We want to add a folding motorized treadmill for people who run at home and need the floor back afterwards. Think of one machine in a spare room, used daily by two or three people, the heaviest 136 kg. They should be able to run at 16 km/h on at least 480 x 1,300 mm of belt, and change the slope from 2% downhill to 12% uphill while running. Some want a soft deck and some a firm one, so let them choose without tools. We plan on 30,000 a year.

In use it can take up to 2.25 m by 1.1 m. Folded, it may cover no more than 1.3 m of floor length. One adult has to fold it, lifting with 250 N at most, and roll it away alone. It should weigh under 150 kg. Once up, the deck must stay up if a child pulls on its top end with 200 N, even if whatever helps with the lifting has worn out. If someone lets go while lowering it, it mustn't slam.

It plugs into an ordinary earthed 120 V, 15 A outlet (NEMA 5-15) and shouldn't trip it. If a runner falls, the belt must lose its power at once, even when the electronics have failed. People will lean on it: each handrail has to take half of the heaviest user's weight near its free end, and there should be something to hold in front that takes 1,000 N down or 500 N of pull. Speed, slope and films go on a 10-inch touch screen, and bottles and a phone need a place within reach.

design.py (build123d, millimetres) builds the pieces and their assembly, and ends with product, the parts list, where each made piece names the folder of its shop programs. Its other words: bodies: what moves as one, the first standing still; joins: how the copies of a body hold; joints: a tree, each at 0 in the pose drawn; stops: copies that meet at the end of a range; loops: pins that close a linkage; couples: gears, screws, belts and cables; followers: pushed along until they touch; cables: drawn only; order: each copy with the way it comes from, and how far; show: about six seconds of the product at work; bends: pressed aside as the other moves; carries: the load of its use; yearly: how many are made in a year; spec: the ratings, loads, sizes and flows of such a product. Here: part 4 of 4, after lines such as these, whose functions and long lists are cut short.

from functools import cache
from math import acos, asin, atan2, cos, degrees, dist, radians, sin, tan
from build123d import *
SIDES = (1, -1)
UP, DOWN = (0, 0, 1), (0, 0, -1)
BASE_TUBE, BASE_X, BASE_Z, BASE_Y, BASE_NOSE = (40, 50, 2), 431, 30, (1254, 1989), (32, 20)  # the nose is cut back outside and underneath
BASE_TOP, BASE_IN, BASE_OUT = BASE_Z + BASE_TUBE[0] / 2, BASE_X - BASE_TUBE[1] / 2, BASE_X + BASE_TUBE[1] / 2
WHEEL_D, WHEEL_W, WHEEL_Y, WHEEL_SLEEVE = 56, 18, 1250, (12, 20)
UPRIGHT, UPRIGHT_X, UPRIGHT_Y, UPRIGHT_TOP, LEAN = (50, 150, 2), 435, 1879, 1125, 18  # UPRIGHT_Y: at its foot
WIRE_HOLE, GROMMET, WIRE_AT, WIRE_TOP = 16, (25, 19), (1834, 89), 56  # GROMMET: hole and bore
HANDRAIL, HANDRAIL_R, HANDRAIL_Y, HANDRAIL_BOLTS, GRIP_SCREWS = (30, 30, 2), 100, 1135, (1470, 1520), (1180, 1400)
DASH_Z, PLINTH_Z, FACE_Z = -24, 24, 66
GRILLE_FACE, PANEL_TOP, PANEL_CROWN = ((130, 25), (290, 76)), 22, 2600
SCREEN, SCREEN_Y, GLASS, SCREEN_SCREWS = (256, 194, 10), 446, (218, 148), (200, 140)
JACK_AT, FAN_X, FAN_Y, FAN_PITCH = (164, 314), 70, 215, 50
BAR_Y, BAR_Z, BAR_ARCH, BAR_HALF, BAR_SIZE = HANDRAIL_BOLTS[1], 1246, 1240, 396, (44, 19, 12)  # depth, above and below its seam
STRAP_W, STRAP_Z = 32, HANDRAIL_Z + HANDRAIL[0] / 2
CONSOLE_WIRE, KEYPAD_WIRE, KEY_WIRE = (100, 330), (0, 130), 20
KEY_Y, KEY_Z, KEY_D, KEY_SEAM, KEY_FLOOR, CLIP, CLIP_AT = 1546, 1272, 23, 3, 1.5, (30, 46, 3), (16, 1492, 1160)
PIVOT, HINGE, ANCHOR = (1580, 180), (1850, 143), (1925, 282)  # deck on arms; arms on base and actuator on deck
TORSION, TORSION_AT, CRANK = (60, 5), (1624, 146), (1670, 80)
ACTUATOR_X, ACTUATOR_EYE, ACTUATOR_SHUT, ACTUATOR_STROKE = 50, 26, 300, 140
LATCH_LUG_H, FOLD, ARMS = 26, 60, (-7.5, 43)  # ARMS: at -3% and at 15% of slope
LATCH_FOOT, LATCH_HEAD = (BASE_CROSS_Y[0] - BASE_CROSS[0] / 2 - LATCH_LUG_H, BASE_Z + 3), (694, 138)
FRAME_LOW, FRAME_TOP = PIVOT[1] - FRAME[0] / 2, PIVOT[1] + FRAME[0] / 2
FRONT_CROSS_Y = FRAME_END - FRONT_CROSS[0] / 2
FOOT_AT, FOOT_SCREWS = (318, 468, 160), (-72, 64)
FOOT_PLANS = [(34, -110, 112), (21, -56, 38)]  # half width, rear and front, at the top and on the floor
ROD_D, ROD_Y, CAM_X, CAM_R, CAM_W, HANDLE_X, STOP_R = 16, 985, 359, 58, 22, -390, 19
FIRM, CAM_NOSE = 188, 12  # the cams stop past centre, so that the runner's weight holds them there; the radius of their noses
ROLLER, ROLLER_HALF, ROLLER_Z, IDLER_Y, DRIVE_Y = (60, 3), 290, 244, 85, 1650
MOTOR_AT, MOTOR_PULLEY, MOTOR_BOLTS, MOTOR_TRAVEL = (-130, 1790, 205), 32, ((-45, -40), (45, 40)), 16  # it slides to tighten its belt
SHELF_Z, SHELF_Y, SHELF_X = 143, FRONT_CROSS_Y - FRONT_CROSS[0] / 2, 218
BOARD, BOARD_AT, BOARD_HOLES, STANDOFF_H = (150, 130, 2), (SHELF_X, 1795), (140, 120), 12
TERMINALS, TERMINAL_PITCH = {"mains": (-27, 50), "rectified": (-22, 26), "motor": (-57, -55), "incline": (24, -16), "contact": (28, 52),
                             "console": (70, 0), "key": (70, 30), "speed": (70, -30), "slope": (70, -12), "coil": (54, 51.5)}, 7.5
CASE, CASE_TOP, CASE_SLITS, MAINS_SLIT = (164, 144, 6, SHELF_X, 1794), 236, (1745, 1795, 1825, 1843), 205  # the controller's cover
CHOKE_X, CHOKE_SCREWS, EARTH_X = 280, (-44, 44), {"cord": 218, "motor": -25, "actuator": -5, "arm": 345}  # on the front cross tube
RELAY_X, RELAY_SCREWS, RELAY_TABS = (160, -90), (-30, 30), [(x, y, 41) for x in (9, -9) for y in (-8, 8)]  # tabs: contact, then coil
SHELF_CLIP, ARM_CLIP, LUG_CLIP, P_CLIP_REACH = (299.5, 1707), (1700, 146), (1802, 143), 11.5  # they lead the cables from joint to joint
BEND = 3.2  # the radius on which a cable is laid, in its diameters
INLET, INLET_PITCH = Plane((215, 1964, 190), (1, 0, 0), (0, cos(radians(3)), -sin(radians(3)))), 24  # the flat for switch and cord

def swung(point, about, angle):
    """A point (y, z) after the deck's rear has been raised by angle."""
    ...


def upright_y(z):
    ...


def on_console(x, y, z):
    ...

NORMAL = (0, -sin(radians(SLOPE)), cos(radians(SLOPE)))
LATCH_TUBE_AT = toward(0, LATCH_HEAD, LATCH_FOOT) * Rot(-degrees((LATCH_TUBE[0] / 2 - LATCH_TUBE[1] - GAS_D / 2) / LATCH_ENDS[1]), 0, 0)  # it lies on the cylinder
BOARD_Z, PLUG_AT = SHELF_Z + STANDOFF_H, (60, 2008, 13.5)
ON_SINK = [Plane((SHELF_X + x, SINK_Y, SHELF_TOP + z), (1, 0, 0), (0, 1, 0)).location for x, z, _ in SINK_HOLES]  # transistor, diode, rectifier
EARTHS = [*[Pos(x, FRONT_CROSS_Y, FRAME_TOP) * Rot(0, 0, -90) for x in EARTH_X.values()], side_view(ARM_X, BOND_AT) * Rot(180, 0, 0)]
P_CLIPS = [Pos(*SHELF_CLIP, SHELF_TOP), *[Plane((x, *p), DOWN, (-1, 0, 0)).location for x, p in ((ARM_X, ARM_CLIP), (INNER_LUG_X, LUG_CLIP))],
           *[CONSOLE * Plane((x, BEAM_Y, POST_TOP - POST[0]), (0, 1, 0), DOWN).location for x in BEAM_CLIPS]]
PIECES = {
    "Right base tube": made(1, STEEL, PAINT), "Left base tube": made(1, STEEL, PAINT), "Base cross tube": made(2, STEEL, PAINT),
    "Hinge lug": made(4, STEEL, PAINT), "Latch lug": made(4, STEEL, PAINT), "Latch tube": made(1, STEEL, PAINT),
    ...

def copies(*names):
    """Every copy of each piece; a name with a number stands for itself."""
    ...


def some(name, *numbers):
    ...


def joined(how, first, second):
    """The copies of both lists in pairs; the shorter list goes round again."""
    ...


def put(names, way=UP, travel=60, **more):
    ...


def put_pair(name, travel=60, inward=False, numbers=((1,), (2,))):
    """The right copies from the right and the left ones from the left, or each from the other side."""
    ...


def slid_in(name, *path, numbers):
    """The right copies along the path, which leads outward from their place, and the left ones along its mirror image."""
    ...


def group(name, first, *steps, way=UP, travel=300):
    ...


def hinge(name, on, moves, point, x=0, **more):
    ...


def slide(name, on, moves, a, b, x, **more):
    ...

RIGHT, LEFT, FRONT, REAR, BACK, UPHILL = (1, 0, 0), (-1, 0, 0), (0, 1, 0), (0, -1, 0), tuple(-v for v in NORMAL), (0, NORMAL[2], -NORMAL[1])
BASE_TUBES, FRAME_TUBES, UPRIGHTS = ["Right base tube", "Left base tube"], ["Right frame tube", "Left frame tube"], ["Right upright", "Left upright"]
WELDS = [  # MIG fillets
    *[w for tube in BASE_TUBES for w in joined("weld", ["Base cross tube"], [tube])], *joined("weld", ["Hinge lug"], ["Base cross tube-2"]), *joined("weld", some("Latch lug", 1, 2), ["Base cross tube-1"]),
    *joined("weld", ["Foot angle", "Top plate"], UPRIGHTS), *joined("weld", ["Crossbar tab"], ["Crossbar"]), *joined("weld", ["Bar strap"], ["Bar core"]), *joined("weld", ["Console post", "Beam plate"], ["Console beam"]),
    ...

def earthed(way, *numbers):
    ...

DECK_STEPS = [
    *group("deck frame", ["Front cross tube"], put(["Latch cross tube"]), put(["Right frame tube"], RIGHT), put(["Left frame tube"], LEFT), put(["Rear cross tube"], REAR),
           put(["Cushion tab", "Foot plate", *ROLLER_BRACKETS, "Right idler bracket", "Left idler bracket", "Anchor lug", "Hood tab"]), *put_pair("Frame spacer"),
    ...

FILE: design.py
ORDER = [
    {"put": ["Base cross tube-1", "Base cross tube-2"]}, put(["Right base tube"], RIGHT), put(["Left base tube"], LEFT), put(["Hinge lug"]), put(some("Latch lug", 1, 2), REAR),
    put(["Pad"], DOWN, 10), put(some("Base rivet nut", 1, 2, 3, 4)), *put_pair("Base rivet nut", numbers=((5, 6), (7, 8))),
    *[step for name in ("Wheel rivet nut", "Wheel sleeve", "Wheel", "Wheel washer", "Wheel screw") for step in put_pair(name, inward=True)],
    *group("linkage", ["Torsion tube"], *put_pair("Incline arm"), put(["Crank lug"], Vector(0, *CRANK) - Vector(0, *TORSION_AT)), *put_pair("Pivot bush", numbers=((1, 3), (2, 4))),
           *earthed(LEFT, 5)),
    *put_pair("Hinge bolt"), *put_pair("Pivot washer", inward=True), *put_pair("Pivot nut", inward=True), put(some("Cable clip", 2, 3), LEFT), put(some("Clip screw", 2, 3), LEFT),

    *[step for k, s in enumerate(SIDES, 1) for step in group(f"upright {k}", [UPRIGHTS[k - 1]], put([f"Foot angle-{k}"], DOWN), put([f"Top plate-{k}"]),
                                                             put(some("Upright rivet nut", 2 * k - 1, 2 * k), (-s, 0, 0)), travel=60)],
    put(["Grommet"], LEFT, 20), *slid_in("Upright bolt", (0, 0, 32), (90, 0, 0), numbers=((1, 2), (3, 4))), *put_pair("Upright bolt", numbers=((5, 6), (7, 8))),
    put(["Right base cover", "Left base cover"], (0, -sin(radians(LEAN)), cos(radians(LEAN))), 1250), put(["Base cover screw"], UP, 20),
    {"group": "deck", "steps": DECK_STEPS}, {"put": ["@deck"], "from": list(UP), "travel": 250},
    *put_pair("Pivot bolt", 80), *[step for name in ("Pivot washer", "Pivot nut") for step in slid_in(name, (-100, 0, 0), (0, 0, -85), numbers=((3,), (4,)))],
    put(["Actuator bolt-2"], LEFT), put(["Actuator nut-2"], RIGHT, 20),
    *group("crossbar", ["Crossbar"], *put_pair("Crossbar tab"), way=FRONT, travel=100), *put_pair("Crossbar screw", 30, True, ((1, 2), (3, 4))), put(["Tray"], UP, 60), put(["Tray screw"]),
    *[step for k in (1, 2) for step in group(f"handrail {k}", [f"Handrail-{k}"], put(some("Handrail sleeve", 4 * k - 3, 4 * k - 2)), put(some("Handrail sleeve", 4 * k - 1, 4 * k), NORMAL), travel=60)],
    *group("bar core", ["Bar core"], put(["Bar strap"], DOWN), travel=60), put(["Handrail screw"]),
    *group("console frame", ["Console beam"], put(["Console post"], UPHILL), put(["Beam plate"], NORMAL), way=NORMAL, travel=60),
    put(["Beam bolt"], NORMAL), put(["Beam nut"], BACK, 20), put(["Tube plug"], UPHILL), put(some("Cable clip", 4, 5), BACK), put(["Beam clip screw"], BACK),
    put(["Console base"], NORMAL, 200), put(["Console base screw"], NORMAL, 80),
    put(["Fan", "Fan rotor"], NORMAL), put(["Fan screw"], BACK, 20),
    *group("key panel", ["Key panel"], put(["Keypad"], NORMAL), way=NORMAL, travel=100), put(["Key panel screw"], BACK, 20),
    *group("console", ["Console"], put(["Screen", "Screen glass"], NORMAL), put(["Screen screw"], BACK), put(["Audio jack"], BACK), put(["Jack nut"], NORMAL), way=NORMAL, travel=60),
    put(["Console screw"], BACK, 45),
    *group("bar top", ["Bar top"], put(["Key sensor"], DOWN), travel=120), put(["Bar bottom"], DOWN, 40), put(["Bar screw"], DOWN),
    put(["Grip top"], (0, -0.5, 0.87), 80), put(["Grip bottom"], DOWN, 90), put(["Grip screw"], DOWN, 90),
    *group("key", ["Safety key"], put(["Key magnet"], DOWN), travel=40), put(["Clip"], REAR), put(["Plug"]),
    *group("latch", ["Latch cylinder", "Latch rod"], put(["Latch tube"], -Plane(LATCH_TUBE_AT).z_dir, 610), *[put([name], Plane(LATCH_TUBE_AT).y_dir) for name in ("Latch spring", "Latch spring screw")], way=DOWN, travel=200),
    put(["Lower latch bolt", "Upper latch bolt"], RIGHT), put(["Latch nut"], LEFT)]

MOVING = {
    "linkage": copies("Incline arm", "Torsion tube", "Crank lug", "Pivot bush", "Actuator bolt-2", "Actuator nut-2", "Earth washer-5", "Earth terminal-5", "Earth screw-5", "Cable clip-2", "Clip screw-2"),
    "actuator": copies("Actuator"), "actuator rod": copies("Actuator rod"), "latch cylinder": copies("Latch cylinder"), "latch rod": copies("Latch rod"), "latch tube": copies("Latch tube", "Latch spring", "Latch spring screw"),
    "motor rotor": copies("Motor rotor"),
    "drive roller": copies("Drive tube", "Pulley", *some("Bearing housing", 3, 4), *some("Bearing outer ring", 3, 4)),
    "idler roller": copies("Idler tube", *some("Bearing housing", 1, 2), *some("Bearing outer ring", 1, 2)),
    "cushion adjuster": copies("Cushion rod", "Cushion cam", "Cushion handle", "Spring pin", "Cam screw", "Cam nut"),
    "key": copies("Safety key", "Key magnet"), "clip": ["Clip-1"], "right wheel": ["Wheel-1"], "left wheel": ["Wheel-2"], "right fan": ["Fan rotor-1"], "left fan": ["Fan rotor-2"]}


def brought(steps):
    return [copy for step in steps for copy in (brought(step["steps"]) if "steps" in step else step["put"]) if copy[0] != "@"]


DECK = [copy for copy in brought(DECK_STEPS) if not any(copy in body for body in MOVING.values())] + copies(
    "Pivot bolt", *some("Pivot washer", 3, 4), *some("Pivot nut", 3, 4), "Upper latch bolt", "Latch nut-2")
ACTUATOR_OUT, RELEASED = dist(ANCHOR, CRANK) - ACTUATOR_SHUT, -0.3


def sloped(angle):
    """The arms at that angle, and the actuator's stroke at which the rear feet stay on the floor."""
    reach = dist(PIVOT, (FOOT_AT[1] + FOOT_PLANS[1][1], 0))
    slope = degrees(asin(swung(PIVOT, HINGE, angle)[1] / reach) - asin(PIVOT[1] / reach))
    return {"fold": angle, "incline": dist(ANCHOR, swung(CRANK, PIVOT, angle + slope)) - dist(ANCHOR, CRANK) - 0.3 * bool(angle)}


def cable(d, colour, **runs):
    """Through the points of each body in turn."""
    points = [(body, Vector(p)) for body, run in runs.items() for p in run]
    ways = [(points[min(k + 1, len(points) - 1)][1] - points[max(k - 1, 0)][1]).normalized() for k in range(len(points))]
    return {"d": d, "finish": f"{colour} rubber", "through": [[body, tuple(p), tuple(way)] for (body, p), way in zip(points, ways)]}


def laid(d, colour, **runs):
    """Like cable, but straight from corner to corner, and round each corner on BEND diameters."""
    points, radius = [(body, Vector(p)) for body, run in runs.items() for p in run], BEND * d
    legs = [(b - a).normalized() for (_, a), (_, b) in zip(points, points[1:])]
    through = [(*points[0], legs[0])]
    for (body, corner), come, go in zip(points[1:], legs, legs[1:]):
        half = radians(come.get_angle(go) / 2)
        reach, crest = radius * tan(half), corner + (go - come) * radius * tan(half / 2) / cos(half) / 2
        arc = [(body, corner - come * reach, come), (body, crest, (come + go).normalized()), (body, corner + go * reach, go)]
        through += arc if reach > 1 else arc[1:2]
    return {"d": d, "finish": f"{colour} rubber", "through": [[body, tuple(p), tuple(way)] for body, p, way in (*through, (*points[-1], legs[-1]))]}


def at_inlet(*point):
    return INLET.from_local_coords(point)


def terminal(name, pole=0, rise=58):
    """Up from a plug on the controller, to over its capacitors."""
    x, y = BOARD_AT[0] + TERMINALS[name][0] + pole * TERMINAL_PITCH, BOARD_AT[1] + TERMINALS[name][1]
    return [(x, y, BOARD_Z + z) for z in (6, rise)]


def tab(i, j):
    """To one of the rectifier's four tabs."""
    return [(ON_SINK[2] * Pos(9 - 18 * i, 9 - 18 * j, z)).position for z in (38, 20)]


def earth(k, run=26):
    """Out of the barrel of an earth terminal."""
    return [(EARTHS[k] * Pos(x, 0, 3.3)).position for x in (14, run)]


def clipped(k, aside, before=24, after=24):
    """Straight through a cable clip, from a corner before it to one after it."""
    return [(P_CLIPS[k] * Pos(P_CLIP_REACH + aside, y, 6.2)).position for y in (before, 0, -after)]


def out_of_case(side, slit, z):
    return [(SHELF_X + side * (CASE[0] / 2 + x), CASE_SLITS[slit], z) for x in (-20, 8)]


def bight(aside):
    """The loop from the shelf to the arm, which pays out as the front of the deck rises."""
    return [*clipped(0, aside, 20, 28), (276, 1676 + aside, 90 + aside)], [(330, 1668 + aside, 90 + aside), *clipped(1, aside, 32 - aside, 26)]


def harness(d, plug, slit, aside, *end):
    """From the controller along the right arm, with a bight at each joint, then up the upright and along the console's beam."""
    y, top, (on_deck, on_arm) = WIRE_AT[0] + aside, upright_y(UPRIGHT_TOP) + WIRE_TOP, bight(aside)
    return laid(d, "black", deck=[*terminal(plug, rise=40), (327 + aside, CASE_SLITS[slit], 220), *on_deck], linkage=[*on_arm, (322 - aside, 1728, 78)],
                base=[(322 - aside, 1774, 78), *clipped(2, aside, 26, y - LUG_CLIP[0]), (323, y, 42), (UPRIGHT_X + 6 - aside, y, 100), (UPRIGHT_X + 6 - aside, top, UPRIGHT_TOP - 4),
                      on_console(UPRIGHT_X - 20 - aside, 60, -80), *clipped(3, aside, 45)[:2], *clipped(4, aside)[1:], *end])


def to_screen(*points):
    """Through points of the console, up through its base and into the screen."""
    return [on_console(*p) for p in (*points, (*CONSOLE_WIRE, DASH_Z - 20), (*CONSOLE_WIRE, PLINTH_Z + 16), *INTO_SCREEN)]


CORD_DROP, (CLIP_X, CLIP_Y, CLIP_Z) = (CLIP_AT[0] - 2, BAR_Y - 26, BAR_Z + 4), CLIP_AT
FROM_CORD, INTO_BOOT = [at_inlet(INLET_PITCH, 0, z) for z in (-5, -26)], lambda x, rise: [at_inlet(x - INLET_PITCH, y, -26) for y in (-rise, -13)]
INTO_CASE, DASH_HOLE = [(MAINS_SLIT, y, 214) for y in (1900, 1875, 1856)], [(0, FAN_Y, DASH_Z + 20), (0, FAN_Y, DASH_Z - 20)]
INTO_SCREEN = [(12, SCREEN_Y - 12, PLINTH_Z + 16), (0, SCREEN_Y, FACE_Z - SCREEN[2])]
from_switch = lambda y, rise: [at_inlet(-INLET_PITCH, y, -24), *INTO_BOOT(4, rise)[::-1]]
to_choke = lambda y: [(CHOKE_X - x, FRONT_CROSS_Y + y, FRAME_TOP + 30) for x in (48, 25)]
PAST_ACTUATOR = [(ACTUATOR_X + 80, MOTOR_AT[1], 250), (ACTUATOR_X - 38, MOTOR_AT[1], 250), (ACTUATOR_X - 38, 1866, 268)]  # on the way to the second relay
to_relay = lambda k, second=0: [*INTO_CASE[:0:-1], (MAINS_SLIT - 4, 1880, 262), *(PAST_ACTUATOR if second else []),
                                *[Vector(RELAY_X[second], FRONT_CROSS_Y, FRAME_TOP + rise) + RELAY_TABS[k] for rise in (26, 3)]]
to_motor = lambda z: [*out_of_case(-1, 0, z), (50, 1745, z), (15, 1770, z), (MOTOR_AT[0] + 120, 1775, z)]
to_cut_out = lambda y: [(ACTUATOR_X + 80, MOTOR_AT[1] + y, 250), (MOTOR_AT[0] + 120, MOTOR_AT[1] + y, 240)]
CORD_LOOP = [(CLIP_X + x, CLIP_Y - 1, CLIP_Z - drop) for x, drop in ((-9, 260), (-11, 440), (-8, 505), (0, 521), (8, 505), (11, 440), (9, 260), (0, 18))]
CABLES = [
    # The safety cord slides through the clip's upper eye and is knotted in the lower one, so that its loop pays out
    cable(2, "black", key=[(0, KEY_Y - 2, KEY_Z + 13)], base=[(7, BAR_Y - 8, KEY_Z + 2), CORD_DROP],
          clip=[(CLIP_X, CLIP_Y - 1, CLIP_Z + 19), *[(CLIP_X - x, CLIP_Y + 1.5, CLIP_Z + z) for x, z in ((1, 14), (4, -24))], *CORD_LOOP]),
    cable(9.2, "black", deck=[FROM_CORD[0], at_inlet(INLET_PITCH, 0, 20)], base=[(235, 2050, 90), (190, 2015, 13.5), (PLUG_AT[0] + 46, *PLUG_AT[1:])]),  # the cord is 2 m long
    laid(3, "green", deck=[*FROM_CORD, (222, 1928, 229), (218, 1874, 230), *earth(0)[::-1]]),
    laid(3, "green", deck=[*earth(1), (5, 1845, 205), (MOTOR_AT[0] + 120, 1825, 208)]), laid(3, "green", deck=[*earth(2), (5, 1864, 222), (ACTUATOR_X - 24, 1866, 232)]),
    laid(3, "green", deck=[*earth(3), (320, 1850, 210), (306, 1790, 180), *bight(-1)[0]], linkage=[*bight(-1)[1], *earth(4, 44)[::-1]]),
    *[laid(3, colour, deck=[*FROM_CORD, at_inlet(INLET_PITCH, -28, -26), *INTO_BOOT(6, 28), at_inlet(10 - INLET_PITCH, y, -24)]) for colour, y in (("black", -5.5), ("white", 5.5))],
    # The live core runs through switch, choke, both safety relays and the controller's inrush limiter to the rectifier; between the relays it passes the controller, which checks them
    laid(3, "black", deck=[*from_switch(-5.5, 43), *to_choke(20)]), laid(3, "black", deck=[*to_choke(-20)[::-1], *INTO_CASE[1:], *terminal("mains", 1)[::-1]]),
    *[laid(3, "black", deck=[*terminal("contact", pole), *to_relay(k, second)]) for pole, k, second in ((0, 0, 0), (1, 1, 0), (1, 0, 1), (2, 1, 1))], laid(3, "black", deck=[*terminal("mains", 2), *tab(0, 0)]),
    *[laid(2, colour, deck=[*terminal("coil"), *to_relay(k, 1)]) for k, colour in ((2, "red"), (3, "blue"))],
    # The first relay's coil returns through the motor's thermal cut-out, which opens at 130 C
    laid(2, "red", deck=[*terminal("coil"), *to_relay(2)]), laid(2, "blue", deck=[*terminal("coil"), *to_relay(3)[:3], *to_cut_out(-6)]),
    laid(2, "blue", deck=[*to_cut_out(6)[::-1], (ACTUATOR_X + 80, 1908, 272), *to_relay(3)[3:]]),
    laid(3, "white", deck=[*from_switch(5.5, 26), *INTO_CASE, *tab(1, 1)]), laid(2, "white", deck=[*terminal("mains"), *tab(1, 1)]),
    *[laid(3, colour, deck=[*terminal("rectified", pole), *tab(pole, 1 - pole)]) for pole, colour in ((0, "red"), (1, "blue"))],
    *[laid(3, colour, deck=[*terminal("motor", pole, 43 + 5 * pole), *to_motor(198 + 5 * pole)[1:]]) for pole, colour in ((0, "red"), (1, "black"))],
    laid(4, "grey", deck=[*terminal("speed"), (200, 1762, 226), *to_motor(211)]),
    *[laid(d, "grey", deck=[*terminal(name, rise=66), (200, 1815, 222), out_of_case(-1, 3, z)[0], (ACTUATOR_X + 67, CASE_SLITS[3], z)]) for d, name, z in ((6, "incline", 207), (4, "slope", 212))],
    harness(6, "console", 1, 2, *to_screen()),
    # The key's four cores carry the currents of both relays' coils
    harness(4, "key", 2, -3, *[on_console(*p) for p in (*DASH_HOLE[::-1], *[(KEY_WIRE, y, DASH_Z + 2.2) for y in (150, 95)])],
            *[(KEY_WIRE, y, BAR_Z - 2.3) for y in (1620, 1602)], (0, KEY_Y + 7, KEY_Z - 4.5)),
    laid(4, "white", base=to_screen((*KEYPAD_WIRE, PANEL_TOP - 0.8), (*KEYPAD_WIRE, 4), *DASH_HOLE)),
    *[laid(1.5, colour, base=to_screen((s * (FAN_X - 30), FAN_Y + y, DASH_Z + 20), *DASH_HOLE)) for s in SIDES for y, colour in ((-2, "red"), (2, "black"))],
    laid(4, "black", base=[on_console(*p) for p in ((*JACK_AT, FACE_Z - 18), (120, 350, 40), *INTO_SCREEN)])]

product = {
    "name": "Folding motorized treadmill",
    "yearly": 30000,
    "pieces": {name: {**entry, "folder": entry["folder"] or name.lower().replace(" ", "_")} if "folder" in entry else entry for name, (_, entry) in PIECES.items()},
    "bodies": {"base": copies("Base cross tube"), "deck": DECK, **MOVING},  # the platform, with its rails, sinks up to 12 on its cushions
    "joins": [
        *WELDS, *joined("glue", ["Pad"], [BASE_TUBES[0]] * 2 + [BASE_TUBES[1]] * 2), *joined("glue", ["Keypad", "Key sensor", "Key magnet", "Running face"], ["Key panel", "Bar top", "Safety key", "Platform"]),
        *joined("crimp", ["Wheel rivet nut"], BASE_TUBES), *joined("crimp", ["Base rivet nut"], [BASE_TUBES[0]] * 2 + [BASE_TUBES[1]] * 2),
        *joined("crimp", ["Upright rivet nut"], [UPRIGHTS[0]] * 2 + [UPRIGHTS[1]] * 2),
        *joined("press", ["Pivot bush"], ["Incline arm"]), *joined("press", ["Rod bush"], [FRAME_TUBES[0], FRAME_TUBES[1], FRAME_TUBES[1]]), *joined("press", ["Standoff"], ["Board shelf"]),
        *joined("press", ["Bearing housing", "Pulley"], ["Idler tube"] * 2 + ["Drive tube"] * 3), *joined("press", ["Bearing outer ring"], ["Bearing housing"]),
        *joined("press", ["Bearing inner ring"], ["Idler axle"] * 2 + ["Drive axle"] * 2),
        *joined("press", ["Spring pin"], ["Cushion rod", "Cushion handle"]),
        *joined("snap", ["Circlip"], ["Idler axle"] * 2 + ["Drive axle"] * 2),
        *joined("snap", ["Power switch", "Cord bush"], ["Belly pan"]),  # the switch is drawn without its catches
        *joined("press", ["Switch boot"], ["Power switch"]), *joined("press", ["Tube plug"], ["Console post", "Handrail"]),
        *joined("solder", ["Power transistor", "Freewheel diode"], ["Controller"])],
    "joints": [
        # With the rear feet on the floor the actuator turns this hinge through ARMS. Folding turns it from 0 to FOLD; the latch catches only there,
        # and lower down the deck sinks back on its gas spring
        hinge("fold", "base", "linkage", HINGE, range=[ARMS[0], FOLD], after={"incline": 0}, holds_by=["Latch tube-1", "Latch cylinder-1"]),
        hinge("deck pivot", "linkage", "deck", PIVOT),
        hinge("actuator pin", "deck", "actuator", ANCHOR, ACTUATOR_X),
        slide("incline", "actuator", "actuator rod", ANCHOR, CRANK, ACTUATOR_X, range=[-ACTUATOR_OUT, ACTUATOR_STROKE - ACTUATOR_OUT], after={"fold": 46}, holds_by=["Actuator rod-1", "Actuator-1"]),
        hinge("latch pin", "base", "latch cylinder", LATCH_FOOT),
        slide("gas spring", "latch cylinder", "latch rod", LATCH_FOOT, LATCH_HEAD, 0), hinge("latch", "latch rod", "latch tube", LATCH_HEAD, range=[RELEASED, 0.75]),
        hinge("motor", "deck", "motor rotor", MOTOR_AT[1:]), hinge("drive roller", "deck", "drive roller", (DRIVE_Y, ROLLER_Z)), hinge("idler roller", "deck", "idler roller", (IDLER_Y, ROLLER_Z)),
        hinge("firmness", "deck", "cushion adjuster", (ROD_Y, PIVOT[1]), range=[0, FIRM], holds_by=["Friction washer-1", "Cushion handle-1"]),
        slide("key", "base", "key", (KEY_Y, KEY_Z), (KEY_Y, KEY_Z + 1), 0, range=[0, 30], comes_out=True),  # its magnet holds it on the sensor's keeper
        hinge("clip", "base", "clip", CORD_DROP[1:], slack=True),  # it hangs free on its cord
        *[hinge(f"{name} wheel", "base", f"{name} wheel", (WHEEL_Y, BASE_Z), s * BASE_IN) for name, s in (("right", 1), ("left", -1))],
        *[{"name": f"{name} fan", "type": "hinge", "on": "base", "moves": f"{name} fan", "at": on_console(s * FAN_X, FAN_Y, DASH_Z), "axis": NORMAL} for name, s in (("right", 1), ("left", -1))]],
    "stops": [{"joint": "fold", "at": FOLD, "between": ["Latch rod-1", "Latch cylinder-1"]}, {"joint": "latch", "at": RELEASED, "between": ["Latch tube-1", "Latch cylinder-1"]},
              *[{"joint": "firmness", "at": at, "between": ["Cushion handle-1", "Stop screw-1"]} for at in (0, FIRM)]],
    "loops": [{"between": ["actuator rod", "linkage"], "at": [ACTUATOR_X, *CRANK], "axis": RIGHT}, {"between": ["latch rod", "deck"], "at": [0, *LATCH_HEAD], "axis": RIGHT}],
    "couples": [{"follows": "drive roller", "drive": "motor", "between": ["Pulley-1", "Motor rotor-1"], "belt": "Motor belt-1"},
                {"follows": "idler roller", "drive": "drive roller", "between": ["Idler tube-1", "Drive tube-1"], "belt": "Walking belt-1"}],
    "followers": [{"joint": "latch", "between": ["Latch tube-1", "Latch cylinder-1"], "toward": 1}],  # a foot pushes the tube back before the deck comes down
    "bends": [["Latch spring-1", "Latch rod-1"]],
    "cables": CABLES,
    "order": ORDER,

    "show": [{"move": {"motor": -1800, "right fan": 720, "left fan": 720, **sloped(0)}, "seconds": 0.8, "steady": True},
             *[{"move": {"motor": -1800 - 540 * k, **sloped(angle)}, "seconds": 0.22, "steady": True} for k, angle in enumerate((*range(7, 36, 7), ARMS[1], *range(35, -1, -7), ARMS[0], 0), 1)],
             {"move": {"key": 30}, "seconds": 0.3}, {"move": {"fold": FOLD, "incline": 0}, "seconds": 1.4}, {"move": {"key": 0, **sloped(0)}, "seconds": 1.4}],
    "carries": [{"on": ["Platform-1"], "newtons": 1335}],
    "spec": {"size": [2020, 990, 1630], "grams": 130000, "volts": 120, "watts": 1300,  # the controller's cap, which the 15 A breaker holds for good
             "loads": [*[{"on": f"Handrail-{k}", "newtons": 668, "way": DOWN, "at": [s * UPRIGHT_X, GRIP_SCREWS[0], STRAP_Z]} for k, s in enumerate(SIDES, 1)],
                       *[{"on": "Bar top-1", "newtons": newtons, "way": way, "at": [0, BAR_Y, BAR_Z + BAR_SIZE[1]]} for newtons, way in ((1000, DOWN), (500, REAR))]]},
}
